Subject: Robot arm for tending presses

We build press lines for sheet metal. Our customers still load many presses by hand, and they want people out of the die space. We need a six-axis robot arm with its own stand that takes blanks from a feeder and lays them in the die. We expect to fit 1,500 a year.

It carries 20 kg, gripper included, at a reach of 1,813 mm from the upright axis to the wrist centre. The load's centre can lie 150 mm beyond the gripper face and 120 mm off its axis. The wrist mostly works 0.7 to 0.9 m above the floor. The feeder may stand anywhere round the robot, so the arm must swing through a full circle. A loaded half turn may take 1.5 s at most. Positions must repeat within ±0.1 mm.

With the hand held straight, the front 600 mm of the arm must pass through an opening 150 mm high and 220 mm wide. None of the robot's own cables may hang outside on that length.

If the power fails, the arm must hold its load. If the swing runs away at full speed, the machine must stop itself, and only small replaceable parts may suffer.

The foot may cover 650 × 600 mm of concrete floor and is held by four M16 anchors. Robot and stand together may weigh 400 kg, the limit of our lifting gear. The air carries oil mist and scale dust, and the lines run three shifts.

The gripper face is ISO 9409-1-50-7-M6. The motor drives sit in our cabinet. It supplies 400 V through a heavy-duty plug of size 16 B, and data through a round M23 plug.

Your shop machines bought castings and cuts and welds plate. We know that your plate and bar come in inch sizes, and that long castings don't fit your deburring drum.

The designer's answer:

**1. What 20 kg asks of each axis**

The worst case at rest is the arm stretched out level, with the load's centre above the hand's axis. From the shoulder (A2) the load's lever is then 780 + √((860 + 153 + 150)² + (150 + 120)²) = 1,974 mm, so the load alone needs 20 × 9.81 × 1.974 = 387 N m. I estimate that the links add about 530 N m. At the wrist the lever is √(303² + 120²) = 326 mm.

| Axis | Needed at rest, N m | Drive, rated / peak, N m | Motor to axis |
|---|---|---|---|
| A1 | none | 950 / 2,450 | 140:1 |
| A2 | about 900 | 1,100 / 3,000 | 162:1 |
| A3 | about 350 | 580 / 1,500 | 141:1 |
| A4, A5 | about 67 | 82 / 178 | 80:1 |
| A6 | 24 | 27 / 60 | 50:1 |

**2. A shoulder at working height, on a foot that must be anchored**

The wrist reaches furthest level with the shoulder. A pedestal 285 mm high puts the shoulder 805 mm above the floor, in the middle of the working band. A taller base casting would do the same, but it would be a much bigger casting for a plain box. I weld the box from plate.

The foot plate is 560 × 510 mm. With the loaded arm stretched, the common centre of mass lies about 0.3 m from the upright axis, outside the foot. The anchors are therefore needed even at rest.

**3. A full circle, with the cables inside**

A motor in line with A1 would fill the space that the cables need. The motor stands 101 mm off the axis instead. Its 21-tooth pinion drives an 80-tooth centre gear on a hollow 36.75:1 reducer. A tube of 60 mm bore leads thirteen leads through the middle. They have 1.1 m of free length, so 185° of swing twists them by about 170° per metre.

A fixed stop can't allow more than half a turn each way. Here a dog under the column drags a loose slider through 23° each way, which ends the swing at ±187°.

**4. Stopping a runaway swing**

I estimate the stretched, loaded arm at 158 kg m². At 200°/s that is ½ × 158 × 3.49² = 960 J. A rubber buffer alone has too little travel, so each buffer sits in the mouth of a steel tube. The tube bears the drive's peak push of 2,450 / 0.143 = 17 kN. In a crash a wall of 1.6 mm would fold at about 27 kN over 42 mm, taking 1,130 J. That is too little if the drive still pushes, which adds 17 kN × 42 mm = 710 J and makes 1,670 J. The wall is therefore 2.4 mm thick. It should fold at about 48 kN and stop the arm within 960 / (48 − 17) = 31 mm, and the tube is then replaced.

**5. A link arm held on one side**

A forked link arm would need a second shoulder bearing and would take the room of the motors. The A2 and A3 reducers have their own main bearings, so one side is enough.

At A2 the 8 N m motor through an 81:1 reducer alone would give 648 N m, too little. A 21:42 gear pair doubles it. At A3 a 141:1 reducer does the job with the motor in line.

**6. A wrist that fits between the dies**

Motors at the hand would bring cables into the press, and the A4 and A5 motors alone would add 2 × 2.28 × 9.81 × 0.86 = 38 N m at the elbow. I put those two behind the elbow, and the A6 motor inside the forearm.

- Two hexagon shafts run up the forearm to toothed belts, which drive the A4 reducer and a tube through its middle.
- The tube turns mitre gears and the A5 reducer.
- A 6 mm rod inside the tube drives A6 through mitre gears and a belt on the side of the hand.

The hand is an open fork. All of A5's torque enters through its far leg, so a thick haunch joins that leg to the bridge.

**7. Long shafts at 5,700 rpm**

At 430°/s the hexagon shafts turn at 430 × 80 / 6 = 5,730 rpm. Over the whole 686 mm between coupling and pulley they would whirl at about 2,600 rpm. A steady bearing leaves a longest span of 383 mm, which whirls at about 8,300 rpm.

**8. Iron near the axis, aluminium further out**

Base and column are ductile iron. It is stiff, it holds threads well, and its mass lies close to A1. The large bodies beyond the shoulder are cast A356 aluminium, because their weight loads A2. Steel rings under the A2 and A3 output screws spread their pressure on the casting.

**9. Oil in, dust out**

The A1, A2 and A3 reducers and all the mitre gears run in oil, behind lip seals and O-rings. The belts run dry, inside the arm or under a cover. Ball bearings outside the oil are sealed or shielded. The plates at the base's rear, the forearm hatch and the belt cover have foam gaskets.

**10. Cables**

Each motor has one power lead and one resolver lead, both unbroken from the base. A 36 mm conduit carries those for A3 to A6 past the shoulder and through the link arm. It leaves the elbow in a free bow and ends under the arm housing, 208 mm ahead of the elbow. The A6 leads go on inside the forearm.

**Making**

- Pedestal: S235 plate of 9.53, 15.88 and 19.05 mm, laser cut and welded. The top plate is drilled and reamed.
- Base, column, link arm, arm housing, forearm, wrist body and swivel: sand cast, mostly with cores, then machined. Sand suits 1,500 a year and allows closed passages. It asks for draft, rounded edges and stock on machined faces.
- Edges of the long castings: mostly dressed by hand, as they don't fit the drum.
- Gears: 16MnCr5, hobbed and case-hardened, with ground bores.
- Hexagon shafts, rod and tube: 42CrMo4, sawn and ground.
- Covers and brackets: mostly laser-cut sheet.
- Bought: six servo motors with brake and resolver, six reducers, mitre gears, belts, bearings, seals, stop pins and connectors.

**Assembly and service**

1. Weld the pedestal and press in its two pins.
2. Join base, A1 reducer and column, and bolt them down with four M20.
3. Fit the A2 reducer and both large motors, then the link arm.
4. Build the arm housing with its motors and hexagon shafts. Lay in the A6 leads before the forearm closes it, then bolt it to the link arm.
5. Build the wrist on a bench, slide it onto the shaft ends and screw it on.
6. Plug in A6 through the forearm hatch, thread the leads down to the base, fill the oil and zero the axes.

Changing the A4 and A5 belts means drawing off the wrist, but no oil is drained.

**Check against the brief**

- 20 kg at 1,813 mm: met at shoulder height, 160 + 780 + √(860² + 150²) = 1,813 mm. At 0.7 and 0.9 m it is 3 mm less. Rated torque covers the load at rest on every axis.
- Full circle: met, ±185°.
- Half turn in 1.5 s: met by calculation, 180 / 200 + 3.49 × 158 / 2,450 = about 1.1 s at peak torque.
- ±0.1 mm: to be tested. The A1 gear play alone is worth ±0.055 mm at full reach, so little is left for the reducers and belts. The play of all axes must be added up before release. If it is too much, the A1 gears need less than their 0.18 mm.
- Opening of 150 × 220 mm: met with A4 at zero, 124 mm high and 176 mm wide. With A4 turned by 90° the hand is too tall for it, so A4 must stay at zero there and A6 turn the gripper.
- Own cables inside: met, the conduit ends 208 mm ahead of the elbow, and the front 600 mm begin at 860 + 153 − 600 = 413 mm. The gripper's lines have no path through the wrist and must be dressed outside.
- Holding without power: every motor has a spring-closed brake. A2's must hold 900 / 162 = 5.6 N m, which the motor's data must confirm. To be tested.
- Runaway swing: the stop is covered by calculation for the arm alone, even with the drive still pushing at its peak. The tube can take 48 kN × 42 mm = 2,020 J, and 1,670 J are needed. The energy of the spinning A1 rotor and gears comes on top and is still to be worked out. If the 350 J left don't cover it, the tube must be longer. It must be tested with the drive pushing. The stop is hardest with the drive cut, at 48 kN × 0.14 m = 6.7 kN m. Before release the dog, the base and the arm with its reducers must be checked for that. Until then it isn't shown that only the tube suffers.
- Foot of 650 × 600 mm: met, 560 × 510 mm, with 18 mm holes for the M16 anchors. Whether these hold in the concrete at a hard stop and in a crash isn't worked out yet.
- 400 kg: met, 328 kg.
- Oil mist, dust and three shifts: sealing and life to be tested, once the life of reducers, bearings and belts is calculated for the press cycle.
- Gripper face and both plugs: met, seven M6 threads and a 6 mm pin hole on a 50 mm circle, a 31.5 mm bore, a 16 B power socket and M23 data sockets.
- 1,500 a year: the processes suit it. Hand dressing of the long castings is the labour to watch.

design.py (build123d, millimetres) builds the pieces and their assembly, and ends with product, the parts list, where each made piece names the folder of its shop programs. Its other words: bodies: what moves as one, the first standing still; joins: how the copies of a body hold; joints: a tree, each at 0 in the pose drawn; stops: copies that meet at the end of a range; couples: gears, screws, belts and cables; followers: pushed along until they touch; cables: drawn only; order: each copy with the way it comes from, and how far; show: about six seconds of the product at work; stands: false if it is held, hung or bolted down; mounted: what a wall, door or bench holds; yearly: how many are made in a year; spec: the ratings, loads, sizes and flows of such a product; drives: what moves each axis; tools: tool points with their payload. Part 1 of 5:

FILE: design.py
"""Six-axis press-tending robot, 20 kg at 1813 mm, on its welded pedestal.

Each link has its own frame: x ahead, y to the robot's left, z up. Round pieces stand on their own z axis.
"""

import math
from functools import cache
from typing import NamedTuple

from build123d import *


# ---------------------------------------------------------------- axes and pose
A2_OUT, A2_UP = 160, 520
LINK_LENGTH = 780
A4_UP, FOREARM_LENGTH = 150, 860
HAND_LENGTH = 153
LEAN, DROOP = 48, 90  # the link arm back from upright, the hand down from the forearm
A2_RANGE, A3_RANGE = (-95, 155), (-138, 175)  # from upright; from the stretched arm
A1_SWING, A4_SWING, A5_SWING, A6_SWING = 185, 350, 120, 350

# ---------------------------------------------------------------- fits and threads
FIT, PRESS, RUN, LEAD_IN = 0.04, 0.02, 0.05, 0.5  # off a spigot, onto a pressed shaft, round a moving part, chamfer
EDGE_BREAK = 0.4  # on the pedestal's plates and corners, and round the machined faces of the large castings, where it isn't drawn
BEARING_PRESS, BEARING_FIT = 0.012, 0.01  # onto a bearing's outer ring; onto the shaft of a tight inner ring, and the play of a ring that floats
WIDE_FIT, GEAR_FIT = 0.14, 0.06  # off spigots from 100 across; off those that set the centres of a pair of gears
PITCH = {3: 0.5, 4: 0.7, 5: 0.8, 6: 1, 8: 1.25, 10: 1.5, 12: 1.75, 16: 2, 20: 2.5}
CLEAR = {3: 3.4, 4: 4.5, 5: 5.5, 6: 6.6, 8: 9, 10: 11, 20: 22}
CAP_HEAD = {3: (5.5, 2.5), 4: (7, 3), 5: (8.5, 4), 6: (10, 5), 8: (13, 6), 10: (16, 8), 20: (30, 17)}  # ISO 4762: across, key
BUTTON_HEAD = {3: (5.7, 1.65, 2), 4: (7.6, 2.2, 2.5), 5: (9.5, 2.75, 3), 6: (10.5, 3.3, 4)}  # ISO 7380: across, high, key
KEYS = {19: (6, 12), 14: (5, 9), 9: (3, 5.7)}  # DIN 6885, by the shaft: wide, and its top from the axis
CROSS_PIN = (2, 14)  # ISO 8752
GAUGE_SEAT, ZERO_MARK, MARK_DEPTH = 8, 4, 4  # A1 to A3: a seat for the zeroing gauge faces a mark; A4 to A6: the gauge bridges two marks
OVERRUN = 2  # degrees from the end of a range to its stop
PAD_D, PAD_HOLE = 18, 17.5  # the polyurethane plugs that stop A5
LIFTING_THREAD = (12, 22)  # for three swivel hoist rings


class Holes(NamedTuple):
    """Like holes in a face whose normal points out of the metal."""
    face: Plane
    spots: list
    d: float
    depth: float
    kind: str = "drill"  # drill, tap or ream
    through: bool = False
    sink: tuple = (0, 0)  # counterbore: across, deep
    above: float = 0  # metal that stands above the face


class Bore(NamedTuple):
    """A stepped bore, each step (across, deep), with a lead-in at its mouth."""
    face: Plane
    steps: list


def up(z, x=0, y=0):
    return Plane((x, y, z), (1, 0, 0), (0, 0, 1))


def down(z, x=0, y=0):
    return Plane((x, y, z), (1, 0, 0), (0, 0, -1))


def left(y, x=0, z=0):
    return Plane((x, y, z), (1, 0, 0), (0, 1, 0))


def right(y, x=0, z=0):
    return Plane((x, y, z), (1, 0, 0), (0, -1, 0))


def ahead(x, y=0, z=0):
    return Plane((x, y, z), (0, 1, 0), (1, 0, 0))


def behind(x, y=0, z=0):
    return Plane((x, y, z), (0, 1, 0), (-1, 0, 0))


def polar(r, angle):
    return r * math.cos(math.radians(angle)), r * math.sin(math.radians(angle))


def outward(r, angle, z):
    """The face of an upright round at this angle."""
    return Plane((*polar(r, angle), z), (*polar(1, angle + 90), 0), (*polar(1, angle), 0))


def subtends(length, r):
    return math.degrees(math.asin(length / r))


def ring(r, count, start=None):
    """Spots on a circle; they straddle the x axis unless the first angle is given."""
    return [polar(r, (180 / count if start is None else start) + k * 360 / count) for k in range(count)]


def seat(bearing):
    """The N7 bore for a bearing of (inside, outside, width)."""
    return bearing[1] - BEARING_PRESS


def corners(x, y):
    return [(x, y), (-x, y), (-x, -y), (x, -y)]


# ---------------------------------------------------------------- pedestal
FOOT_PLATE, TOP_PLATE = (560, 510, 15.88), (430, 380, 19.05)
PLATE_CORNER = 3
WALL_HEIGHT, WALL_THICK, WALL_SET_BACK = 250, 9.53, 2
ANCHORS, ANCHOR_D, CABLE_NOTCH = corners(250, 225), 18, 45
PEDESTAL_HEIGHT = FOOT_PLATE[2] + WALL_HEIGHT + TOP_PLATE[2]

# ---------------------------------------------------------------- bought drives


class Motor(NamedTuple):
    side: float
    length: float
    cap: float  # the round resolver cap behind the body
    flange: float
    circle: float
    screw: int
    spigot: float
    shaft: float
    reach: float


class Reducer(NamedTuple):
    """Radii, and heights above the output face."""
    head: float
    nose: float
    core: float
    body: float
    rim: float
    flange: tuple
    length: float
    sleeve: float
    hollow: float


BIG_MOTOR = Motor(108, 205, 8, 12, 115, 8, 95, 19, 45)
ELBOW_MOTOR = Motor(108, 138, 50, 12, 115, 8, 95, 19, 45)
WRIST_MOTOR = Motor(62, 174, 3, 8, 70, 5, 50, 14, 30)
A6_MOTOR = Motor(55, 135, 3, 7, 63, 4, 40, 9, 20)
SPIGOT_HEIGHT, KEY_FROM = 3.5, 8
SOCKET_D, SOCKET_HEIGHT, SOCKET_SPREAD, SOCKET_FROM_END, PLUG_RISE = 17, 12, 14, 16, 31  # M17 motor sockets
A1_REDUCER = Reducer(88, 8, 88, 100, 125, (27, 52), 73, 50, 36)
A2_REDUCER = Reducer(80, 8, 80, 91, 110.5, (33, 58), 80, 22, 0)
A3_REDUCER = Reducer(62, 7, 62, 73, 92, (22, 50), 66, 16, 0)
A4_REDUCER = Reducer(54, 14, 34, 20, 54, (14, 35), 37, 13, 6.5)
A5_REDUCER = Reducer(31, 1.5, 31, 35, 42.5, (1.5, 39), 44, 9, 0)
A6_REDUCER = Reducer(24, 2, 24, 35, 35, (2, 34), 34, 6, 0)
A1_RATIO, A2_RATIO, A3_RATIO, A4_RATIO, A5_RATIO, A6_RATIO = 36.75, 81, 141, 80, 80, 50
A1_OUTPUT_BOLTS, A1_CASE_BOLTS, A1_DOWEL = ring(72, 12), ring(113, 16), [(72, 0)]
A2_OUTPUT_BOLTS, A2_CASE_BOLTS, A2_DOWEL = ring(62, 12), ring(101, 16), [(62, 0)]
A3_OUTPUT_BOLTS, A3_CASE_BOLTS, A3_DOWEL = ring(49, 12) + ring(36, 6), ring(83, 24), [(49, 0)]
# These dowels are pressed into the bare links and slide into the reducers, so that no press bears on a main bearing
MAIN_DOWEL, ELBOW_DOWEL, NECK_DOWEL, FLANGE_DOWEL = (10, 28), (8, 22), (5, 12), (4, 10)  # ISO 2338, half in each part
DOWEL_PLAY, DOWEL_END_ROOM = 0.02, 1
A4_OUTPUT_BOLTS, A4_DOWEL = corners(19, 39), [(0, 42)]
A4_CASE_BOLTS = [polar(44, side * angle) for side in (1, -1) for angle in (50, 90, 130)]
A5_OUTPUT_BOLTS, A5_CASE_BOLTS, A5_DOWELS = ring(23, 6), ring(38.5, 12), [(23, 0), (-23, 0)]
A6_OUTPUT_BOLTS, A6_CASE_BOLTS, A6_DOWEL = ring(11, 6), ring(30.5, 8), [(19, 0)]

# ---------------------------------------------------------------- base
BASE_FOOT, BASE_FOOT_HEIGHT = (410, 372), 28
BASE_RADIUS, BASE_HEIGHT, BASE_WALL, WELL_RADIUS = 179, 284, 14, 155
BASE_REAR, PLUG_BOX_WIDTH, PLUG_BOX_HEIGHT = -215, 232, 250
DECK_UNDER, DECK_SEAT, DECK_TOP = 210, 235, 241
WINDOW_Y, WINDOW_Z, WINDOW_SIZE = 57, 133, (80, 190)
PLATE_Y, PLATE_SIZE, PLATE_THICK, PLATE_SCREWS = 57, (112, 232), 3.04, corners(49, 108)
PLATE_GASKET, GASKET_HOLE = ((110, 230), 1), 5.2  # its size, and its thickness as squeezed
HOLD_DOWN, BASE_PINS = corners(170, 145), [(140, 160), (-130, -160)]  # a round pin and a diamond pin, which admit one position only
BASE_PIN, BASE_PIN_SEAT, DIAMOND_SHANK = (12, 30), 18, 10
DIAMOND = (11.97, 2.5, 14)  # its head: across the lands, their width, and its height; it takes up 0.12 of pitch either way, and stands on its shoulder
TUBE_D, TUBE_BORE, TUBE_TOP, TUBE_FLANGE, TUBE_SCREWS = 68, 60, 362, (100, 6), ring(43, 4)
BASE_SEAT = Bore(up(DECK_TOP), [(2 * A1_REDUCER.head, DECK_TOP - DECK_SEAT), (TUBE_D, DECK_TOP - DECK_UNDER)])
DECK_SEALS, SEAL_GROOVE = {"Deck": (up(DECK_SEAT), 98), "Tube": (down(DECK_UNDER), 72)}, (2.8, 1.5)  # O-rings of 2 keep the A1 oil from the screw holes and the base
DECK_FACED, DECK_CLEARED = 88, 105  # radii faced for the screw heads and for the reducer
# The dog under the column drags a slider along a groove in the well, and so A1 stops beyond half a turn each way. The column's faced underside keeps the slider down
COLUMN_FACE, COLUMN_FACED = DECK_SEAT + A1_REDUCER.flange[1], 162
DRAG_ANGLE, DRAG_RADIUS, DRAG_WIDTH, DRAG_PLAY, DRAG_ARC = 90, 143, 20, 0.4, 24
DRAG_FLOOR, DRAG_LAND, DOG, DOG_TIP = 250, (36, 270), (20, 45), 274  # the land's width and top; the diameter and length of the dog, a hardened pull dowel
DRAG_HEIGHT = COLUMN_FACE - DRAG_FLOOR - 0.5
DRAG_TRAVEL = A1_SWING + OVERRUN - 180 + DRAG_ARC / 2 + subtends(DOG[0] / 2, DRAG_RADIUS)
# At each end the slider meets a domed buffer in the mouth of a steel tube, which bears the drive's 17 kN unharmed.
# In a crash the tube folds at 48 kN, takes up the 960 J of the stretched and loaded arm at full speed within 31 mm, even if the drive still pushes, and is then replaced
CRUSH_D, CRUSH_WALL, CRUSH_LENGTH, CRUSH_RADIUS, DOME_RADIUS, DOME_STEM = 20.637, 2.4, 64, 140, 10, 8
CRUSH_PIN, CRUSH_PIN_AT, CRUSH_PIN_SEAT = (4, 28), 6, 8  # ISO 8752, this far from the end that bears on the pocket's wall
CRUSH_POCKET, CRUSH_CORNER = (-26, 14), 3.2  # room for the folds, inward and outward of the tube's axis
CRUSH_MOUTH = math.hypot(CRUSH_RADIUS, CRUSH_LENGTH / 2)
DRAG_END = DRAG_TRAVEL + DRAG_ARC / 2 + subtends(DOME_RADIUS, CRUSH_MOUTH)
CRUSH_ANGLE = DRAG_END + subtends(CRUSH_LENGTH / 2, CRUSH_MOUTH)
CRUSH_FLOORS = {side: up(DRAG_FLOOR, *polar(CRUSH_RADIUS, angle)).rotated((0, 0, angle)) for side in (-1, 1) for angle in [DRAG_ANGLE + side * CRUSH_ANGLE]}
A1_DRAIN, A1_DRAIN_FROM, DRUM_TOP = outward(175, 90, 222), 42, 174.3  # under the reducer and out through the drum; the drum's radius under its rim
A1_GAUGE = polar(166, 60)
DECK_PLUGS = ring(118, 4)  # the casting is clamped through these holes for milling, and they are plugged afterwards
HARNESS_CLAMP_SPOT, BASE_EARTH_SPOT = (0, 112), (-112, 40)  # under the deck
BASE_HOLES = {
    "clamping": Holes(up(DECK_TOP + 3), DECK_PLUGS, 6.8, DECK_TOP - DECK_UNDER + 6, through=True),
    "deck plugs": Holes(up(DECK_TOP + 3), DECK_PLUGS, 8, 12, "tap"),
    "crush pins": Holes(up(DRAG_FLOOR), [polar(math.hypot(CRUSH_RADIUS, along), DRAG_ANGLE + side * (CRUSH_ANGLE + math.degrees(math.atan2(along, CRUSH_RADIUS))))
                                         for side in (-1, 1) for along in [CRUSH_LENGTH / 2 - CRUSH_PIN_AT]], CRUSH_PIN[0], CRUSH_PIN_SEAT),
    "oil shaft": Holes(up(DECK_SEAT), [(0, A1_DRAIN_FROM)], 8, DECK_SEAT - A1_DRAIN.origin.Z),
    "oil way": Holes(A1_DRAIN, [(0, 0)], 14, A1_DRAIN.origin.Y - A1_DRAIN_FROM - 1, above=1),
    "oil drain": Holes(A1_DRAIN, [(0, 0)], 16, 14, "tap", above=1),
    "weep": Holes(outward(DRUM_TOP, -20, 248), [(0, 0)], 8, 26, through=True, above=1),  # the well drains to the outside
    "side": Holes(outward(DRUM_TOP, -128, 250), [(0, 0)], 6, 12, "tap"),
    "box top": Holes(up(PLUG_BOX_HEIGHT), [(-160, -98)], 6, 12, "tap"),
    "zero": Holes(up(BASE_HEIGHT), [A1_GAUGE], ZERO_MARK, MARK_DEPTH),
    "under deck": Holes(down(DECK_UNDER - 3), [HARNESS_CLAMP_SPOT, BASE_EARTH_SPOT], 6, 11, "tap"),
    "hold down": Holes(down(0), HOLD_DOWN, CLEAR[20], BASE_FOOT_HEIGHT, through=True),
    "pins": Holes(down(0), [(x, -y) for x, y in BASE_PINS], BASE_PIN[0] + 0.02, 14, "ream"),
    "output": Holes(down(DECK_UNDER), A1_OUTPUT_BOLTS, CLEAR[10], DECK_SEAT - DECK_UNDER, through=True),
    "dowel": Holes(up(DECK_SEAT), A1_DOWEL, MAIN_DOWEL[0] - PRESS, MAIN_DOWEL[1] / 2, "ream"),
    "tube": Holes(down(DECK_UNDER), TUBE_SCREWS, 5, 10, "tap"),
    "plates": Holes(behind(BASE_REAR, 0, WINDOW_Z), [(side * PLATE_Y + u, v) for side in (-1, 1) for u, v in PLATE_SCREWS], 5, 9, "tap"),
}
POWER_SPOT, DATA_SPOTS, EARTH_SPOT = (0, -1), [(-23, 78), (9, 78)], (0, -80)
POWER_CUT_OUT, POWER_SCREWS = (35, 82), corners(16, 51.5)  # Han 16 B bulkhead housing
DATA_CUT_OUT, DATA_SCREWS = 20, corners(11.3, 11.3)  # M23 flange socket
BOARD_SIZE, BOARD_SCREWS, STAND_OFF = (72, 160, 1.6), corners(31, 66), 10
BOARD_PLUGS = [(x, y) for y in (-8, -28, -48) for x in (-18, 18)] + [(-12, 62), (12, 62)]  # the resolvers of A1 to A6, supply and data, the zeroing gauge

# ---------------------------------------------------------------- column
RING_RADIUS, RING_TOP = 183, 320
SKIRT = [(314, -158, 170, -156, 156, 2), (334, -139, 164, -124, 124, 2.1), (358, -133, 160, -108, 106, 2.3), (380, -131, 156, -78, 66, 2.6), (404, -131, 150, -56, 24, 3), (430, -131, 150, -47, 20, 3.5), (456, -130, 150, -43, 18, 4)]  # z, x from and to, y from and to, fullness
GEAR_MODULE, BACKLASH = 2, 0.09  # off each tooth, so 0.18 in a mesh: the spigots' play can take 0.05 of it, the bores' places 0.04 and the quench 0.04
A1_TEETH, A2_TEETH, PINION_TEETH = 80, 42, 21
A1_CENTRES, A2_CENTRES = GEAR_MODULE * (A1_TEETH + PINION_TEETH) / 2, GEAR_MODULE * (A2_TEETH + PINION_TEETH) / 2
A1_MOTOR_ANGLE, A1_MOTOR_FACE = 142, 460
A1_MOTOR_X, A1_MOTOR_Y = polar(A1_CENTRES, A1_MOTOR_ANGLE)
UPRIGHT_RADIUS, UPRIGHT_NEAR, UPRIGHT_FAR = 125, -40, 25
A2_FACE, A2_MOTOR_FACE, A2_FLOOR, A2_MOTOR_EDGES = -64, 28, -2, (104, 400)  # the last: x and z at which the motor's face begins
GEAR_ROOM, GEAR_ROOF, TUNNEL_Z, TUNNEL_D = 96, 352, 386, 48
GEAR_SEAT, GEAR_FACE_WIDTH, GEAR_SCREWS, WHEEL_SCREWS = 78, 20, ring(45.5, 6), ring(15, 4)
PINION_BEARING, PINION_BEARING_Z = (30, 55, 13), 392  # 6006-2RS
A1_BEARING_AT = A1_MOTOR_FACE - PINION_BEARING_Z
PINION_CIRCLIP, PINION_JOURNAL = (28.6, 1.5, 3.5, 1.6), 18  # the A1 pinion hangs on its bearing by a DIN 471 circlip: groove, thick, wide, and the groove's width; the journal's length
PINION_GROOVE = (A1_BEARING_AT - PINION_BEARING[2] - PINION_CIRCLIP[3], A1_BEARING_AT - PINION_BEARING[2])
TUBE_SEAL = (TUBE_D, 80, 8)
BUFFER_D, STOP_PIN, STOP_PIN_SEAT = 42, (30, 80), 34  # a polyurethane tube on a hardened pull dowel
BUFFER_LENGTH = STOP_PIN[1] - STOP_PIN_SEAT
A2_STOP_RADIUS, A2_LUG_ARC, STOP_LUG_WIDTH = 133, 28, 34
STOP_MARGIN = 2 * subtends((BUFFER_D + STOP_LUG_WIDTH) / 4, A2_STOP_RADIUS) + OVERRUN
A2_BUFFERS = [polar(A2_STOP_RADIUS, 90 - angle) for angle in (A2_RANGE[0] - A2_LUG_ARC - STOP_MARGIN, A2_RANGE[1] + STOP_MARGIN)]
A2_GAUGE, A2_GAUGE_FACE = polar(A2_STOP_RADIUS, 90 + A2_LUG_ARC / 2), -60  # with the link arm upright
RING_LUGS = [right(-158, 128, 309), left(150, -117, 316)]  # their ends
BOX_ANGLE, BOX_FLAT, BOX_SIDES, BOX_HEIGHTS, BOX_DEPTH, SHEET = 15, 179, (-68, 50), (294, 331, 413), 42, 2.28
BOX_SCREW_Y, RIM_SCREW_Z = 22, 305
RIM_PAD, RIM_PAD_X = -184, -30
RING_PAD, RING_PAD_SCREWS, RING_HOLDER_OUT = (-12, -146, 333), [(-27, 0), (27, 0)], 50  # under the conduit's bracket
RING_PAD_CLEARED, OIL_PAD = 14, (20, 118, 346)  # the faced top of the oil plug's block: its middle, where it begins, its height
A1_OIL, A1_VENT, A2_OIL, A2_DRAIN = left(136, 20, 335), left(116, -68, 374), [(0, -68), (54, -44)], [(63, 50)]  # each room has filler, vent and drain
CONDUIT_D, CONDUIT_Z, GLAND_THREAD, HOLDER_FOOT, HOLDER_SCREWS = 36, 370, 32, 26, [(-9, 0), (9, 0)]
GROMMET_HOLE = 25.4
BOX_FACE = Plane((*polar(-BOX_FLAT, BOX_ANGLE), 0), (*polar(1, BOX_ANGLE - 90), 0), (*polar(-1, BOX_ANGLE), 0))


def motor_screws(motor):
    return ring(motor.circle / 2, 4)


COLUMN_BORES = {
    "A1 reducer": Bore(down(COLUMN_FACE), [(2 * A1_REDUCER.body, 23)]),
    "tube seal": Bore(down(GEAR_ROOF), [(TUBE_SEAL[1], TUBE_SEAL[2]), (TUBE_D + 3, 13)]),
    "A1 motor": Bore(up(A1_MOTOR_FACE, A1_MOTOR_X, A1_MOTOR_Y), [(BIG_MOTOR.spigot, 4), (PINION_BEARING[1] + 1, A1_BEARING_AT - PINION_BEARING[2] - 1), (seat(PINION_BEARING), A1_BEARING_AT), (50, 80)]),
    "A2 reducer": Bore(right(A2_FACE, A2_OUT, A2_UP), [(2 * A2_REDUCER.body, 24)]),
    "A2 motor": Bore(left(A2_MOTOR_FACE, A2_OUT, A2_UP - A2_CENTRES), [(BIG_MOTOR.spigot, 4), (50, 70)]),
}
COLUMN_HOLES = {
    "A1 case": Holes(down(COLUMN_FACE), A1_CASE_BOLTS, 10, 18, "tap"),
    "A1 motor": Holes(COLUMN_BORES["A1 motor"].face, motor_screws(BIG_MOTOR), 8, 16, "tap"),
    "A2 case": Holes(COLUMN_BORES["A2 reducer"].face, A2_CASE_BOLTS, 10, 18, "tap"),
    "A2 buffers": Holes(COLUMN_BORES["A2 reducer"].face, A2_BUFFERS, STOP_PIN[0] - PRESS, STOP_PIN_SEAT),
    "dog": Holes(down(COLUMN_FACE), [polar(DRAG_RADIUS, 180 - DRAG_ANGLE)], DOG[0] - PRESS, DOG_TIP + DOG[1] - COLUMN_FACE, "ream"),
    "A1 gauge": Holes(up(RING_TOP + 6), [A1_GAUGE], GAUGE_SEAT, 40, "ream", True),
    "A2 gauge": Holes(right(A2_GAUGE_FACE, A2_OUT, A2_UP), [A2_GAUGE], GAUGE_SEAT, -A2_GAUGE_FACE, "ream", True),
    **{f"lifting {k}": Holes(face, [(0, 0)], *LIFTING_THREAD, "tap") for k, face in enumerate([*RING_LUGS, up(A2_UP + UPRIGHT_RADIUS, A2_OUT, -10)])},
    "A1 vent": Holes(A1_VENT, [(0, 0)], 8, 10, "tap"),
    "A1 vent way": Holes(A1_VENT, [(0, 0)], 6.8, 26, through=True),
    "A2 motor": Holes(COLUMN_BORES["A2 motor"].face, motor_screws(BIG_MOTOR), 8, 16, "tap"),
    "A1 oil": Holes(A1_OIL, [(0, 0)], 8, 10, "tap"),
    "A1 oil way": Holes(A1_OIL, [(0, 0)], 6.8, 48, through=True),
    "A2 oil": Holes(left(UPRIGHT_FAR, A2_OUT, A2_UP), A2_OIL, 8, 10, "tap"),
    "A2 oil ways": Holes(left(UPRIGHT_FAR, A2_OUT, A2_UP), A2_OIL, 6.8, UPRIGHT_FAR - A2_FLOOR, through=True),
    "A2 drain": Holes(left(A2_MOTOR_FACE, A2_OUT, A2_UP), A2_DRAIN, 8, 10, "tap"),
    "A2 drain way": Holes(left(A2_MOTOR_FACE, A2_OUT, A2_UP), A2_DRAIN, 6.8, A2_MOTOR_FACE - A2_FLOOR, through=True),
    "box": Holes(BOX_FACE, [(side * BOX_SCREW_Y, RIM_SCREW_Z) for side in (-1, 1)], 6, 12, "tap"),
    "rim": Holes(right(RIM_PAD, RIM_PAD_X, RIM_SCREW_Z), [(-14, 0), (14, 0)], 6, 12, "tap"),
    "bracket": Holes(up(RING_PAD[2], *RING_PAD[:2]), RING_PAD_SCREWS, 6, 12, "tap"),
    "extra load": Holes(up(RING_TOP + 12), [polar(165, angle) for angle in (-55, 75, 110, -125)], 6.6, 48, through=True),
}

# ---------------------------------------------------------------- link arm: z from A2 to A3
SHOULDER_RADIUS, WAIST, ELBOW_RADIUS, FLANK_RADIUS = 100, 52, 80, 1968
OUTPUT_FACE = A2_FACE - A2_REDUCER.flange[1]  # of both reducers
LINK_HUB_FACE, LINK_INNER, LINK_PARTING, LINK_FLOOR, LINK_WALL = -118, -130, -139, -142, 10
A2_LUG, A3_LUG = -72, -93  # the tips of the stop lugs
LINK_CROWN = [(-110, -156), (0, -194), (90, -219), (220, -229), (420, -227), (620, -220), (760, -201), (870, -176)]  # z, y
SHOULDER_POCKET, ELBOW_POCKET, ELBOW_TAIL = 85, 67, (708, 43)
A3_STOP_RADIUS, A3_GAUGE_RADIUS = 115, 112  # one short lug meets one buffer from either side; the gauge faces it at 90 degrees
A3_LUG_ARC = 360 - A3_RANGE[1] + A3_RANGE[0] - 4 * subtends((BUFFER_D + STOP_LUG_WIDTH) / 4, A3_STOP_RADIUS) - 2 * OVERRUN
LINK_PADS, LINK_PAD_TOP, SHOULDER_PAD = [(-46, 668), (46, 668), (-22, 605)], -222, (-228, 20, 151)
CONDUIT_ELBOW_Z, CONDUIT_ELBOW_RISE, CONDUIT_ELBOW_TILT, CONDUIT_PAD = 702, 28, 30, (-11, 48, 28)  # the pad's middle and size
LINK_BOSSES = (40, 27)  # the radii that stay as cast inside the screw heads
RING_THICK, PRESSURE_RINGS = 4.76, {"A2": (50, 72.5, A2_OUTPUT_BOLTS, 10), "A3": (27.5, 57.5, A3_OUTPUT_BOLTS, 8)}  # steel under the screw heads: radii, screws, thread
LINK_RELIEF = (24, 15)  # radius and depth of the cast recess in each seat
LINK_FLOORS = [Bore(right(LINK_FLOOR - 4), [(146, 4)]), Bore(right(LINK_FLOOR - 4, 0, LINK_LENGTH), [(116, 4)])]
LINK_SEATS = [Bore(left(LINK_HUB_FACE, 0, z), [(2 * unit.head, LINK_HUB_FACE - OUTPUT_FACE)]) for z, unit in ((0, A2_REDUCER), (LINK_LENGTH, A3_REDUCER))]
LINK_HOLES = {
    "vents": Holes(left(LINK_HUB_FACE - LINK_RELIEF[1] + 3), [(x, -z) for x in (-12, 12) for z in (0, LINK_LENGTH)], 6.6, 22, through=True),
    "A2": Holes(left(OUTPUT_FACE), A2_OUTPUT_BOLTS, CLEAR[10], OUTPUT_FACE - LINK_FLOOR, through=True),
    "A2 dowel": Holes(left(OUTPUT_FACE), A2_DOWEL, MAIN_DOWEL[0] - PRESS, MAIN_DOWEL[1] / 2),
    "A3": Holes(left(OUTPUT_FACE, 0, LINK_LENGTH), A3_OUTPUT_BOLTS, CLEAR[8], OUTPUT_FACE - LINK_FLOOR, through=True),
    "A3 dowel": Holes(left(OUTPUT_FACE, 0, LINK_LENGTH), A3_DOWEL, ELBOW_DOWEL[0] - PRESS, ELBOW_DOWEL[1] / 2),
    "conduit": Holes(right(LINK_FLOOR, 0, CONDUIT_ELBOW_Z), [(-27, -6), (-27, 6)], 5, 8, "tap"),
    "pads": Holes(right(LINK_PAD_TOP), LINK_PADS, 6, 7, "tap"),
    "A2 zero": Holes(left(A2_LUG), [(A2_GAUGE[0], -A2_GAUGE[1])], ZERO_MARK, MARK_DEPTH),
    "A3 zero": Holes(left(A3_LUG, 0, LINK_LENGTH), [(0, A3_GAUGE_RADIUS)], ZERO_MARK, MARK_DEPTH),
    "earth": Holes(right(LINK_FLOOR - 9, 0, LINK_LENGTH), [(0, 0)], 6, 11, "tap"),
}

# ---------------------------------------------------------------- arm housing and forearm: origin on A3
BARREL_RADIUS, A3_MOTOR_FACE, A3_FLOOR, A3_OIL = 97, 12, -22, [(62, 0), (-62, 0), (0, 62)]
A3_FACE = OUTPUT_FACE + A3_REDUCER.flange[1]
ARM_REAR_FOOT = 102  # where the face for the wrist motors begins
ARM_REAR, ARM_FRONT, FOREARM_FRONT, FOREARM_SEAM = -50, 300, 703, 478
ARM_SECTIONS = [(-58, 70, 104, 187, 4.5), (40, 68, 103, 196, 4), (130, 61, 101, 200, 3), (215, 51.5, 99, 201, 2.1), (278, 50.5, 99.5, 200.5, 2)]  # x, half width, bottom, top, fullness
ARM_ROOM = [(-30, 55, 116, 170, 3.5), (60, 55, 115, 181, 3.2), (150, 50, 114, 185, 2.7), (225, 45, 114, 186, 2.4), (320, 45, 114, 186, 2.4)]
ARM_WEB_POCKET = [(106, 14), (164, 72), (164, 96), (50, 96), (88, 58)]
ARM_PADS, ARM_PAD_TOP = [(25, 20), (182, 17)], 212  # x, radius
FLANGE_RADIUS, FLANGE_THICK, FLANGE_SCREWS, FLANGE_PIN = 63, 11, ring(56.5, 10), [(56.5, 0)]
SCALLOP_D, SCALLOP_FLOOR, SCALLOP_LENGTH = 32, 51.5, 36
FOREARM_OUTLINE = [(330, 60.5), (400, 58), (FOREARM_SEAM, 56.5), (560, 52), (630, 49.5), (660, 51.5), (688, 61)]  # x, radius
FOREARM_BORE = 88
QUILL_CENTRES, QUILL_DIP, QUILL_HEX = 36, 14, 9.525
QUILL_Y, QUILL_Z = polar(QUILL_CENTRES, -QUILL_DIP)
QUILL_SPOTS = [(QUILL_Y, QUILL_Z), (-QUILL_Y, QUILL_Z)]  # A4, A5
STEADY_D, STEADY_THICK, STEADY_SCREWS, QUILL_BEARING = 102, 12, [(0, 44), (0, -44)], (15, 24, 5)  # 6802
SLEEVE_RELIEF = (21, 4)  # across, deep: the arm housing clears each steady sleeve, and the relief's rim keeps the bearing's outer ring in its seat
GUARD_D, GUARD_WALL, GUARD_ENDS = 38.1, 1.6, (245, 440)  # a tube keeps the leads of A6 from the quills
A3_BUFFER, A3_BUFFER_BOSS = polar(A3_STOP_RADIUS, sum(A3_RANGE) / 2), 32
HOLDER_Y, HOLDER_Z, HOLDER_PAD = -86, 60, (-62, 208, 118)  # the pad's y, x and z
ARM_BOSS, ARM_UNDER = right(-62, 243, 118), 99
# The lug under the barrel seats A3's zeroing gauge. It is a bracket, pinned and screwed to a flat on the arm housing
GAUGE_FLAT, GAUGE_LUG, GAUGE_FOOT, GAUGE_ROUND = (93, 34), (22, 122, 18), (32, 6, 32), 6  # the flat: from A3, long; the lug's tip: wide, from A3, thick; the foot: wide, thick, long
GAUGE_FACE = down(-GAUGE_FLAT[0], 0, A3_FACE)
GAUGE_SCREWS, GAUGE_PINS = [(-9, -24), (9, -24)], [(0, -7), (0, -24)]  # from the reducer's face
ARM_BORES = {
    "A3 reducer": Bore(right(A3_FACE), [(2 * A3_REDUCER.body, 18)]),
    "A3 motor": Bore(left(A3_MOTOR_FACE), [(ELBOW_MOTOR.spigot, 4), (40, 34)]),
    "A4 motor": Bore(behind(ARM_REAR, QUILL_Y, A4_UP + QUILL_Z), [(WRIST_MOTOR.spigot, 4), (36, 22)]),
    "A5 motor": Bore(behind(ARM_REAR, -QUILL_Y, A4_UP + QUILL_Z), [(WRIST_MOTOR.spigot, 4), (36, 22)]),
    "steady": Bore(ahead(ARM_FRONT, 0, A4_UP), [(STEADY_D, STEADY_THICK / 2)]),
}
ARM_HOLES = {
    "A3 case": Holes(right(A3_FACE), A3_CASE_BOLTS, 6, 14, "tap"),
    "A3 buffer": Holes(right(A3_FACE), [A3_BUFFER], STOP_PIN[0] - 2 * PRESS, STOP_PIN_SEAT),
    "clamping": Holes(right(-57), [A3_BUFFER, (76, 84), (150, 84)], 6.6, 25, through=True),  # into the web's pocket; the first also drives the stop pin out
    "gauge screws": Holes(GAUGE_FACE, GAUGE_SCREWS, 5, 10, "tap"),
    "gauge pins": Holes(GAUGE_FACE, GAUGE_PINS, 4 - PRESS, 6),
    "boss": Holes(ARM_BOSS, [(0, 0)], 6, 8, "tap"),
    "holder": Holes(right(*HOLDER_PAD), HOLDER_SCREWS, 5, 10, "tap"),
    "A3 motor": Holes(left(A3_MOTOR_FACE), motor_screws(ELBOW_MOTOR), 8, 16, "tap"),
    "A3 oil": Holes(left(A3_MOTOR_FACE), A3_OIL, 8, 10, "tap"),
    "A3 oil ways": Holes(left(A3_MOTOR_FACE), A3_OIL, 6.8, A3_MOTOR_FACE - A3_FLOOR, through=True),
    "A6 leads": Holes(down(ARM_UNDER - 1, HOLDER_PAD[1]), [(0, 0)], 24, 20, through=True),
    "A4 motor": Holes(ARM_BORES["A4 motor"].face, motor_screws(WRIST_MOTOR), 5, 11, "tap"),
    "A5 motor": Holes(ARM_BORES["A5 motor"].face, motor_screws(WRIST_MOTOR), 5, 11, "tap"),
    "flange": Holes(ARM_BORES["steady"].face, FLANGE_SCREWS, CLEAR[5], FLANGE_THICK, through=True),
    "pin": Holes(ARM_BORES["steady"].face, FLANGE_PIN, 4.02, 7, "ream"),
    "steady": Holes(ARM_BORES["steady"].face.offset(-STEADY_THICK / 2), STEADY_SCREWS, 4, 8, "tap"),
    "sleeves": Holes(ARM_BORES["steady"].face.offset(-STEADY_THICK / 2), QUILL_SPOTS, *SLEEVE_RELIEF),
    "pads": Holes(up(ARM_PAD_TOP), [(x, 0) for x, _ in ARM_PADS], 8, 12, "tap"),
}
FOREARM_SPIGOT, FOREARM_MOUTH = (102, 3), 96  # the front flange is bored through to clear the drive pulleys
# The drive pulleys' set screws go in through two ports in the front flange, once the wrist is on
PORT_ANGLES, PORT_OUT, PORT_X = (-60, -120), 33, FOREARM_FRONT - FLANGE_THICK / 2  # about each quill, and how far from it
PORT_SPOT_FACE = (8, 4.5)  # across, deep: the drill starts square
PORTS = [Plane((PORT_X, y + polar(PORT_OUT, angle)[0], A4_UP + z + polar(PORT_OUT, angle)[1]), (1, 0, 0), (0, *polar(1, angle))) for (y, z), angle in zip(QUILL_SPOTS, PORT_ANGLES)]
# The A6 motor is plugged and unplugged through a hatch in the forearm's far side
HATCH_FACE, HATCH_SIZE, HATCH_ROUND, HATCH_WINDOW, HATCH_SCREWS = left(60, 490, A4_UP), (112, 82), 8, (90, 60), corners(49.5, 34.5)
FOREARM_SEAT = Bore(behind(ARM_FRONT, 0, A4_UP), [(STEADY_D, STEADY_THICK / 2 + 0.5)])
FOREARM_FRONT_BORE = Bore(ahead(FOREARM_FRONT + FOREARM_SPIGOT[1], 0, A4_UP), [(FOREARM_MOUTH, FOREARM_SPIGOT[1] + FLANGE_THICK)])
FOREARM_HOLES = {
    "hatch": Holes(HATCH_FACE, HATCH_SCREWS, 4, 9, "tap"),
    **{f"{axis} port": Holes(face, [(0, 0)], 6, 19, "tap", True, PORT_SPOT_FACE, above=1) for axis, face in zip(("A4", "A5"), PORTS)},
    "rear": Holes(FOREARM_SEAT.face, FLANGE_SCREWS, 5, 11, "tap"),
    "rear pin": Holes(FOREARM_SEAT.face, FLANGE_PIN, 4 - PRESS, 6, "ream"),
    "front pin": Holes(ahead(FOREARM_FRONT, 0, A4_UP), FLANGE_PIN, 4.02, 7, "ream"),
    "front": Holes(ahead(FOREARM_FRONT, 0, A4_UP), FLANGE_SCREWS, CLEAR[5], FLANGE_THICK, through=True),
}

# ---------------------------------------------------------------- wrist: origin where A4, A5 and A6 meet
WRIST_REAR = FOREARM_FRONT - FOREARM_LENGTH
BELT_ROOM, WRIST_FLANGE_LENGTH = 31, 44
A4_OUTPUT = WRIST_REAR + WRIST_FLANGE_LENGTH + A4_REDUCER.flange[1]
NECK_RADIUS, HEAD_RADIUS, HEAD_NEAR, HEAD_FAR = 52, 46, -40, 36
A5_OUTPUT = HEAD_FAR + A5_REDUCER.flange[1]
NOSE_D, NOSE_FRONT, TUBE_BEARING, SHAFT_BEARING, ROD_BEARING = 58, -40, (12, 24, 6), (6, 19, 6), (6, 19, 6)  # 6901, 626, 626
# The A5 tube's front bearing holds it both ways: the inner ring lies between a circlip and the pinion, the outer between a shoulder and a retainer. The rear bearing floats
RETAINER, RETAINER_SCREWS, CIRCLIP = (21, 46), ring(18.5, 3), (11.5, 1, 1.8, 1.1)  # DIN 471: groove, thick, wide, and the groove's width
A5_TUBE_BORE, CARTRIDGE_D, CARTRIDGE_SCREWS, FORK_BEARING = 7.7, 23, ring(15.5, 4), (40, 52, 7)  # 6808
TRUNNION_D = FORK_BEARING[0] - BEARING_FIT  # it slides into the bearing, which is pressed into the bare swivel; the A5 reducer holds the fork endwise
TRUNNION_JOURNAL = 11.5  # the trunnion's flange stands 0.5 clear of the bearing, which floats
MITRE_BACK = 20  # from a small mitre gear's apex to its bearing
NOSE_SEAL, ROD_SEAL, SHAFT_SEAL = (12, 20, 5), (6, 10, 2), (6, 11, 4)  # the mitre gears run in oil
CARTRIDGE_O_RING, CARTRIDGE_GROOVE = (20.5, 1.5), (-7, 2, 1.15)  # where the groove begins, its width and depth
A5_PAD_X, A5_PAD_FLOOR, A5_PAD_LENGTH = -60, 45, 10  # the swivel's bridge meets these pads
WRIST_BORES = {
    "neck": Bore(behind(A4_OUTPUT), [(NOSE_D, NOSE_FRONT - A4_OUTPUT), (54, -A4_OUTPUT)]),
    "A5 reducer": Bore(left(HEAD_FAR), [(2 * A5_REDUCER.body, 5.5), (56, HEAD_FAR + 28)]),
    "trunnion": Bore(right(HEAD_NEAR), [(CARTRIDGE_D, 14)]),
}
WRIST_BOLT_SEAT, WRIST_BOLT_SLOT, WRIST_SLOT_LENGTH = -28, 11.1, 20
WRIST_HOLES = {
    "bolts": Holes(behind(A4_OUTPUT), A4_OUTPUT_BOLTS, CLEAR[6], WRIST_BOLT_SEAT - A4_OUTPUT, through=True),
    "dowel": Holes(behind(A4_OUTPUT), A4_DOWEL, NECK_DOWEL[0] - PRESS, NECK_DOWEL[1] / 2, "ream"),
    "A5 case": Holes(left(HEAD_FAR), A5_CASE_BOLTS, 3, 8, "tap"),
    "trunnion": Holes(right(HEAD_NEAR), CARTRIDGE_SCREWS, 3, 8, "tap"),
    "top pad": Holes(up(A5_PAD_FLOOR + 8), [(A5_PAD_X, 0)], PAD_HOLE, 8),
    "bottom pad": Holes(down(-A5_PAD_FLOOR - 8), [(A5_PAD_X, 0)], PAD_HOLE, 8),
    "oil": Holes(ahead(HEAD_RADIUS), [(-14, 0), (14, 0)], 8, 20, "tap", True, (14, 1.5)),  # filler and drain
    "A4 zero": Holes(left(NECK_RADIUS + 1, A4_OUTPUT + 8), [(0, 0)], ZERO_MARK, MARK_DEPTH),
    "A5 zero": Holes(up(HEAD_RADIUS, 0, HEAD_NEAR + 6), [(0, 0)], ZERO_MARK, MARK_DEPTH, above=1),
}

# ---------------------------------------------------------------- swivel: x along A6
LEG_RADIUS, NEAR_LEG, FAR_LEG, BRIDGE = 45, (-54, -42), (A5_OUTPUT + 2, 92), (61, 111, 16)  # the bridge is a wedge: its apex, its x at 60 from the middle, its nose
HAUNCH, LEG_ROUND, FORK_FILLET = (50, 40, 20), 6, 4  # all of A5's torque passes from the far leg through a haunch into the bridge: where it leaves the leg, its slope, its blend
BELT_PITCH, BELT_WIDTH, BELT_BACK, BELT_TEETH, BELT_CENTRES, BELT_LANE = 5, 6, 1.7, 27, 82.5, 9  # 325-5M-6; its lane begins this far from the near leg
IDLER_BEARING, IDLER_SPOT, IDLER_THROW = (20, 32, 7), (BELT_CENTRES / 2, 8.5), 1.5  # a 6804 on an eccentric post takes up the belt
IDLER_LANE = BELT_LANE + (BELT_WIDTH - IDLER_BEARING[2]) / 2
SNOUT_RADIUS, SNOUT_END, A6_SEAT = 40, 141, 102
A6_OUTPUT = A6_SEAT + A6_REDUCER.length
FLANGE_SEAL = (63, 72, 5)
COVER_HEIGHT, COVER_ROOM, COVER_ROUND, COVER_SEAT = 27, (29.5, 22), 8, 8.5
GASKET, GASKET_RADII, GASKET_SEAT = 1.5, (30, 34.3), (34.5, 1)  # the cover seats on metal and squeezes the foam by a third
COVER_SCREWS = [(-37.5, 0)] + [(x, side * z) for side in (1, -1) for x, z in (polar(37.5, 115), (BELT_CENTRES / 2 - 8, 37.5), (BELT_CENTRES - 4, 37.5), (BELT_CENTRES + polar(37.5, 32)[0], polar(37.5, 32)[1]))]
CARTRIDGE_SEAT, CARTRIDGE_END = -50, -53
SWIVEL_BORES = {
    "fork bearing": Bore(right(NEAR_LEG[0]), [(seat(FORK_BEARING), 10), (48, 14)]),
    "cartridge": Bore(right(NEAR_LEG[0], BELT_CENTRES), [(41, CARTRIDGE_SEAT - NEAR_LEG[0]), (CARTRIDGE_D, 66)]),
    "snout": Bore(ahead(SNOUT_END), [(FLANGE_SEAL[1], FLANGE_SEAL[2]), (2 * A6_REDUCER.rim, SNOUT_END - A6_SEAT), (24, SNOUT_END - BELT_CENTRES)]),
}
LEG_SCREW_SEAT, A6_OIL = 86, left(68, BELT_CENTRES)
SWIVEL_HOLES = {
    "cover": Holes(right(NEAR_LEG[0]), COVER_SCREWS, 4, 7, "tap"),
    "idler": Holes(right(NEAR_LEG[0], *IDLER_SPOT), [(IDLER_THROW, 0)], 4, 8, "tap"),
    "cartridge": Holes(right(CARTRIDGE_SEAT, BELT_CENTRES), CARTRIDGE_SCREWS, 3, 8, "tap"),
    "A5": Holes(left(FAR_LEG[1]), A5_OUTPUT_BOLTS, CLEAR[5], FAR_LEG[1] - A5_OUTPUT, through=True, sink=(9.5, FAR_LEG[1] - LEG_SCREW_SEAT)),
    "A5 dowels": Holes(left(FAR_LEG[1]), A5_DOWELS, 6.02, FAR_LEG[1] - A5_OUTPUT, "ream", True),
    "oil seat": Holes(A6_OIL.offset(20), [(0, 0)], 14, 20),
    "oil": Holes(A6_OIL, [(0, 0)], 8, 10, "tap"),
    "oil way": Holes(A6_OIL, [(0, 0)], 6.8, 57, through=True),
    "A5 zero": Holes(up(LEG_RADIUS, 0, sum(NEAR_LEG) / 2), [(0, 0)], ZERO_MARK, MARK_DEPTH),
    "A6 zero": Holes(up(LEG_RADIUS - 2, 104, -22), [(0, 0)], ZERO_MARK, MARK_DEPTH + 4),  # its mate is the tool flange's pin hole
    "A6 case": Holes(ahead(A6_SEAT), A6_CASE_BOLTS, 3, 7, "tap"),
}

# ---------------------------------------------------------------- the links' frames, as the robot stands
FLOOR = Rot(0, 0, 90)
BASE = FLOOR * Pos(0, 0, PEDESTAL_HEIGHT)
LINK = BASE * Pos(A2_OUT, 0, A2_UP) * Rot(0, -LEAN, 0)
ARM = LINK * Pos(0, 0, LINK_LENGTH) * Rot(0, LEAN, 0)
WRIST = ARM * Pos(FOREARM_LENGTH, 0, A4_UP)
HAND = WRIST * Rot(0, DROOP, 0)
ON_FLOOR = (Align.CENTER, Align.CENTER, Align.MIN)


# ---------------------------------------------------------------- features
def broken(outline):
    """An outline of (radius, height), in which a third number chamfers that corner."""
    points = []
    for k, corner in enumerate(outline):
        if len(corner) == 2:
            points.append(corner)
            continue
        for near in (outline[k - 1], outline[(k + 1) % len(outline)]):
            share = corner[2] / math.dist(near[:2], corner[:2])
            points.append(tuple(c + (n - c) * share for c, n in zip(corner[:2], near)))
    return points


def polygon(points, plane=Plane.XY, rounds=()):
    """A sketch through the points; rounds gives a radius for each corner."""
    with BuildSketch() as sketch:
        clockwise = sum((b[0] - a[0]) * (b[1] + a[1]) for a, b in zip(points, [*points[1:], points[0]])) > 0
        Polygon(*(points[::-1] if clockwise else points), align=None)
        for point, radius in zip(points, rounds):
            if radius:
                fillet(sketch.vertices().sort_by_distance((*point, 0))[0], radius)
    return plane.location * sketch.sketch


def turn(outline, plane=Plane.XY, mode=Mode.ADD, rounds=()):
    """Revolves an outline of (radius, height) about the plane's normal."""
    revolve(plane.location * polygon(broken(outline), Plane.XZ, rounds), Axis(plane.origin, plane.z_dir), mode=mode)


def peg(plane, radius, height, taper=0, edge=0, mode=Mode.ADD):
    """A round boss or pocket on the plane."""
    turn([(0, 0), (radius, 0), (radius - height * math.tan(math.radians(taper)), height), (0, height)], plane, mode, (0, 0, edge, 0))


def bow(plane, radius, middle, arc, width):
    """A round-ended arc about the plane's origin."""
    with BuildSketch() as sketch:
        SlotArc(Edge.make_circle(radius, start_angle=middle - arc / 2, end_angle=middle + arc / 2), width)
    return plane.location * sketch.sketch


def block(x, y, z, mode=Mode.ADD):
    with Locations((x[0], y[0], z[0])):
        Box(x[1] - x[0], y[1] - y[0], z[1] - z[0], align=Align.MIN, mode=mode)

def face_off(plane, width=900, height=900):
    """Takes off the stock that stands beyond a machined face."""
    with Locations(plane):
        Box(width, height, 20, align=ON_FLOOR, mode=Mode.SUBTRACT)


def bore(*bores):
    for face, steps in bores:
        mouth = steps[0][0] / 2
        outline = [(0, 0), (mouth + LEAD_IN, 0), (mouth, -LEAD_IN)]
        for (d, depth), (next_d, _) in zip(steps, [*steps[1:], (0, 0)]):
            outline += [(d / 2, -depth), (next_d / 2, -depth)]
        turn(outline, face, Mode.SUBTRACT)


def drilled_depth(holes):
    """A blind tapped or reamed hole is drilled deeper than it is finished."""
    return holes.depth + (0 if holes.through else {"drill": 0, "ream": 1, "tap": 2 * PITCH.get(holes.d, 1)}[holes.kind])


def core_size(holes):
    return round({"drill": holes.d, "ream": holes.d - (0.2 if holes.d < 13 else 0.5), "tap": holes.d - PITCH.get(holes.d, 1)}[holes.kind] + 0.001, 1)


def drill(*patterns):
    for holes in patterns:
        over = 1 if holes.through else 0
        steps = [(holes.sink[0], holes.sink[1])] if holes.sink[0] else []
        steps.append((holes.d, holes.depth + over))
        if drilled_depth(holes) > holes.depth:
            steps.append((core_size(holes), drilled_depth(holes)))
        outline = [(0, holes.above), (steps[0][0] / 2, holes.above)]
        for (d, depth), (next_d, _) in zip(steps, [*steps[1:], (0, 0)]):
            outline += [(d / 2, -depth), (next_d / 2, -depth)]
        with BuildPart() as tool:
            turn(outline)
        with Locations(*(holes.face.location * Pos(*spot) for spot in holes.spots)):
            add(tool.part, mode=Mode.SUBTRACT)


def scallop_spots():
    return [(x * (k := (SCALLOP_FLOOR + SCALLOP_D / 2) / math.hypot(x, y)), y * k) for x, y in FLANGE_SCREWS]


def scallops(face):
    """Pockets behind a forearm flange for the heads of its screws."""
    drill(Holes(face.offset(-FLANGE_THICK), scallop_spots(), SCALLOP_D, SCALLOP_LENGTH))


def oval(origin, along, low, high, near, far, fullness):
    """A section between an ellipse (2) and a rectangle: from low to high along one way, from near to far in y. Both sides lean in from the parting."""
    edges, middle, rise, along = [], (low + high) / 2, (high - low) / 2, Vector(along)
    for half in (far, near):
        points, out = [], Vector(0, math.copysign(1, half), 0)
        for k in range(13):
            c, s = math.cos(k * math.pi / 12), abs(math.sin(k * math.pi / 12))
            reach = (abs(c) ** fullness + s ** fullness) ** (-1 / fullness)
            points.append(Vector(origin) + out * abs(half) * s * reach + along * (middle + (rise - 0.03 * abs(half) * s * reach) * c * reach))
        step = (points[1] - points[0]).length
        edges.append(Edge.make_spline(points, [(out - along * 0.03) * step, (-out - along * 0.03) * step], parameters=list(range(13)), scale=False))
    return Face(Wire(edges))


def arm_sections(rows):
    return [oval((x, 0, 0), (0, 0, 1), low, high, -half, half, fullness) for x, half, low, high, fullness in rows]


# ---------------------------------------------------------------- castings: skin, cored room, machined piece
@cache
def base_skin():
    with BuildPart() as skin:
        with BuildSketch(up(-3)):
            RectangleRounded(*BASE_FOOT, 32)
        extrude(amount=BASE_FOOT_HEIGHT + 6, taper=2)
        with BuildPart(mode=Mode.PRIVATE) as box:
            rows = ((-3, BASE_REAR - 5.8, PLUG_BOX_WIDTH / 2 + 4.5), (PLUG_BOX_HEIGHT, BASE_REAR - 1.3, PLUG_BOX_WIDTH / 2))
            loft([polygon([(x, -y), (-40, -y), (-40, y), (x, y)], up(z)) for z, x, y in rows])
            fillet([edge for edge in box.edges().group_by(Axis.Z)[-1] if abs(edge.center().Y) > 1], 5)
        add(box.part)
        foot = BASE_FOOT_HEIGHT + 3
        turn([(0, foot - 9), (BASE_RADIUS + 4, foot - 9), (BASE_RADIUS + 3.8, foot), (BASE_RADIUS - 0.6, foot + 1), (BASE_RADIUS - 5.5, BASE_HEIGHT + 3), (0, BASE_HEIGHT + 3)], rounds=(0, 0, 0, 4, 0, 0))
        turn([(0, DECK_TOP + 3), (WELL_RADIUS, DECK_TOP + 3), (WELL_RADIUS + 3, BASE_HEIGHT + 10), (0, BASE_HEIGHT + 10)], mode=Mode.SUBTRACT, rounds=(0, 6, 0, 0))
        extrude(bow(up(DECK_TOP), DRAG_RADIUS + 3, DRAG_ANGLE, 2 * CRUSH_ANGLE + 44, DRAG_LAND[0]), DRAG_LAND[1] - DECK_TOP, (0, 0, 1), taper=2)
    return skin.part


@cache
def base_room():
    """Open below, with a hole in the deck and two windows at the rear"""
    inner = BASE_RADIUS - BASE_WALL
    with BuildPart() as room:
        turn([(0, -20), (inner + 0.3, -20), (inner - 4, DECK_UNDER - 3), (TUBE_D / 2 - 4, DECK_UNDER - 3), (TUBE_D / 2 - 4.5, DECK_TOP + 20), (0, DECK_TOP + 20)], rounds=(0, 0, 14, 0, 0, 0))
        with BuildSketch(behind(-140, 0, WINDOW_Z)):
            with Locations((WINDOW_Y, 0), (-WINDOW_Y, 0)):
                RectangleRounded(*WINDOW_SIZE, 12)
        extrude(amount=100)
        with BuildSketch(behind(-100, 0, WINDOW_Z - 12)):
            RectangleRounded(2 * WINDOW_Y + WINDOW_SIZE[0] - 4, WINDOW_SIZE[1] - 30, 12)
        extrude(amount=-BASE_REAR - 100 - BASE_WALL - 2)
    return room.part


def crush_pocket(side):
    """Its corners, anticlockwise from the open side."""
    (inner, outer), (low, high) = CRUSH_POCKET, sorted((side * CRUSH_LENGTH / 2, -side * (CRUSH_LENGTH / 2 + DOME_RADIUS)))
    return [(inner, low), (outer, low), (outer, high), (inner, high)]


@cache
def make_base():
    with BuildPart() as base:
        add(base_skin())
        add(base_room(), mode=Mode.SUBTRACT)
        for face in (down(0), up(BASE_HEIGHT), behind(BASE_REAR)):
            face_off(face)
        peg(down(DECK_UNDER), DECK_FACED, 5, mode=Mode.SUBTRACT)
        peg(up(DECK_TOP), DECK_CLEARED, 5, mode=Mode.SUBTRACT)
        bore(BASE_SEAT)
        for face, inside in DECK_SEALS.values():
            near, far = (inside / 2 + 1 + side * SEAL_GROOVE[0] / 2 for side in (-1, 1))
            turn([(near, 0), (far, 0), (far, -SEAL_GROOVE[1]), (near, -SEAL_GROOVE[1])], face, Mode.SUBTRACT)
        extrude(bow(up(DRAG_FLOOR), DRAG_RADIUS, DRAG_ANGLE, 2 * DRAG_END, DRAG_WIDTH + DRAG_PLAY), DRAG_LAND[1] - DRAG_FLOOR, (0, 0, 1), mode=Mode.SUBTRACT)
        for side, floor in CRUSH_FLOORS.items():
            extrude(polygon(crush_pocket(side), floor, (CRUSH_CORNER,) * 4), BASE_HEIGHT - DRAG_FLOOR, (0, 0, 1), mode=Mode.SUBTRACT)
        drill(Holes(up(BASE_FOOT_HEIGHT + 4), HOLD_DOWN, 40, 4), *BASE_HOLES.values())
        way = BASE_HOLES["oil way"]
        turn([(0, 0), (way.d / 2, 0), (0, -0.3 * way.d)], way.face.offset(-way.depth), Mode.SUBTRACT)
    return base.part


def slab(sketch, reach, taper, edge):
    """A sketch on the parting, drawn out to one side with draft and a rounded edge."""
    with BuildPart() as part:
        extrude(sketch, abs(reach), (0, math.copysign(1, reach), 0), taper=taper)
        fillet(part.edges().group_by(Axis.Y)[-1 if reach > 0 else 0], edge)
    return part.part


def halves(sketch, near, far, taper, edges):
    """The same sketch drawn out to both sides of the parting."""
    add(slab(sketch, near, taper, edges[0]))
    add(slab(mirror(sketch, Plane.XZ, mode=Mode.PRIVATE), far, taper, edges[1]))


@cache
def column_skin():
    with BuildSketch(Plane.XZ) as upright:
        with BuildLine():
            crown = CenterArc((A2_OUT, A2_UP), UPRIGHT_RADIUS, -38, 205)
            Line(crown @ 1, (-2, 322))
            Line((-2, 322), (165, 322))
            Line((165, 322), crown @ 0)
        make_face()
    with BuildPart() as skin:
        turn([(0, COLUMN_FACE - 6), (COLUMN_FACED - 6, COLUMN_FACE - 6), (COLUMN_FACED - 2, COLUMN_FACE + 3), (RING_RADIUS, COLUMN_FACE), (RING_RADIUS, RING_TOP - 1), (110, RING_TOP + 14), (0, RING_TOP + 14)], rounds=(0, 0, 3, 2, 5, 0, 0))
        loft([oval((0, 0, z), (1, 0, 0), *row) for z, *row in SKIRT])
        extrude(polygon([(-60, 449), (0, 453), (60, 449), (60, 470), (-60, 470)], ahead(-200)), 400, mode=Mode.SUBTRACT)
        halves(upright.sketch, UPRIGHT_NEAR, UPRIGHT_FAR, 4, (10, 10))
        peg(right(-20, A2_OUT, A2_UP), 118, -A2_FACE - 17, 4)
        for x, z in A2_BUFFERS:
            peg(right(0, A2_OUT + x, A2_UP + z), 28, -A2_FACE + 3, 3)
        peg(right(0, A2_OUT + A2_GAUGE[0], A2_UP + A2_GAUGE[1]), 14, -A2_GAUGE_FACE, 2, 2)
        peg(left(10, A2_OUT, A2_UP - A2_CENTRES + 6), 77, A2_MOTOR_FACE - 7, 8)
        # the hood over the cable tunnel, the tower of the A1 motor, and the rib beside the A2 motor
        add(slab(polygon([(-60, 316), (50, 316), (50, 426), (-60, 426)], Plane.XZ).mirror(Plane.XZ), 44, 6, 10))
        extrude(polygon([(-134, 0), (-131, 116), (-26, 116), (-22, 0), (-36, -14), (-124, -14)], up(312), (0, 52, 30, 0, 10, 10)), A1_MOTOR_FACE - 324)
        halves(polygon([(-139, A1_MOTOR_FACE - 24), (-19, A1_MOTOR_FACE - 24), (-19, A1_MOTOR_FACE + 5.5), (-139, A1_MOTOR_FACE + 5.5)], Plane.XZ, (5, 5, 2, 2)), -16, 119, 1.5, (1.5, 1.5))
        add(slab(polygon([(66, 314), (102, 314), (102, 508), (74, 508)], right(12), (0, 0, 12, 12)).mirror(right(12)), 104, 3, 5))
        # the pads and the two lugs on the ring
        add(slab(polygon([(RIM_PAD_X - 38, 293), (RIM_PAD_X + 38, 293), (RIM_PAD_X + 38, 319), (RIM_PAD_X - 38, 319)], right(-150), (4,) * 4), RIM_PAD + 147, 2, 1))
        add(slab(polygon([(106, 293), (150, 293), (150, 325), (106, 325)], right(-20), (8,) * 4), -138, 1.5, 3))
        add(slab(polygon([(-136, 294), (-98, 294), (-98, 338), (-136, 338)], Plane.XZ, (8,) * 4).mirror(Plane.XZ), 150, 1.5, 3))
        add(slab(polygon([(RING_PAD[0] + u, RING_PAD[2] - 9 + v) for u, v in corners(42, 13)], right(-100), (5,) * 4), -60, 2, 3))
        add(slab(polygon(corners(21, 15), A1_OIL.offset(-40), (4,) * 4), 40, 2, 2))
        peg(right(A2_FLOOR, A2_OUT, A2_UP), 85, 70, -2, mode=Mode.SUBTRACT)
    return skin.part


@cache
def column_room():
    """The A1 gear room, the cable tunnel, and the hollows in the tower and in the upright's foot"""
    with BuildPart() as room:
        turn([(0, COLUMN_FACE - 30), (GEAR_ROOM, COLUMN_FACE - 30), (GEAR_ROOM, GEAR_ROOF - 3), (31, GEAR_ROOF - 3), (31, TUNNEL_Z + 27), (0, TUNNEL_Z + 27)], rounds=(0, 0, 8, 0, 26, 0))
        peg(behind(-5, 0, TUNNEL_Z), TUNNEL_D / 2, 160)
        turn([(0, 315), (33, 315), (33, 378), (21.5, 386), (21.5, A1_MOTOR_FACE - 14), (0, A1_MOTOR_FACE - 14)], up(0, A1_MOTOR_X, A1_MOTOR_Y), rounds=(0, 8, 6, 0, 6, 0))
        extrude(polygon([(54, 326), (150, 326), (200, 392), (186, 414), (112, 424), (54, 452)], right(4), (6, 12, 12, 12, 20, 10)), 28)
    return room.part
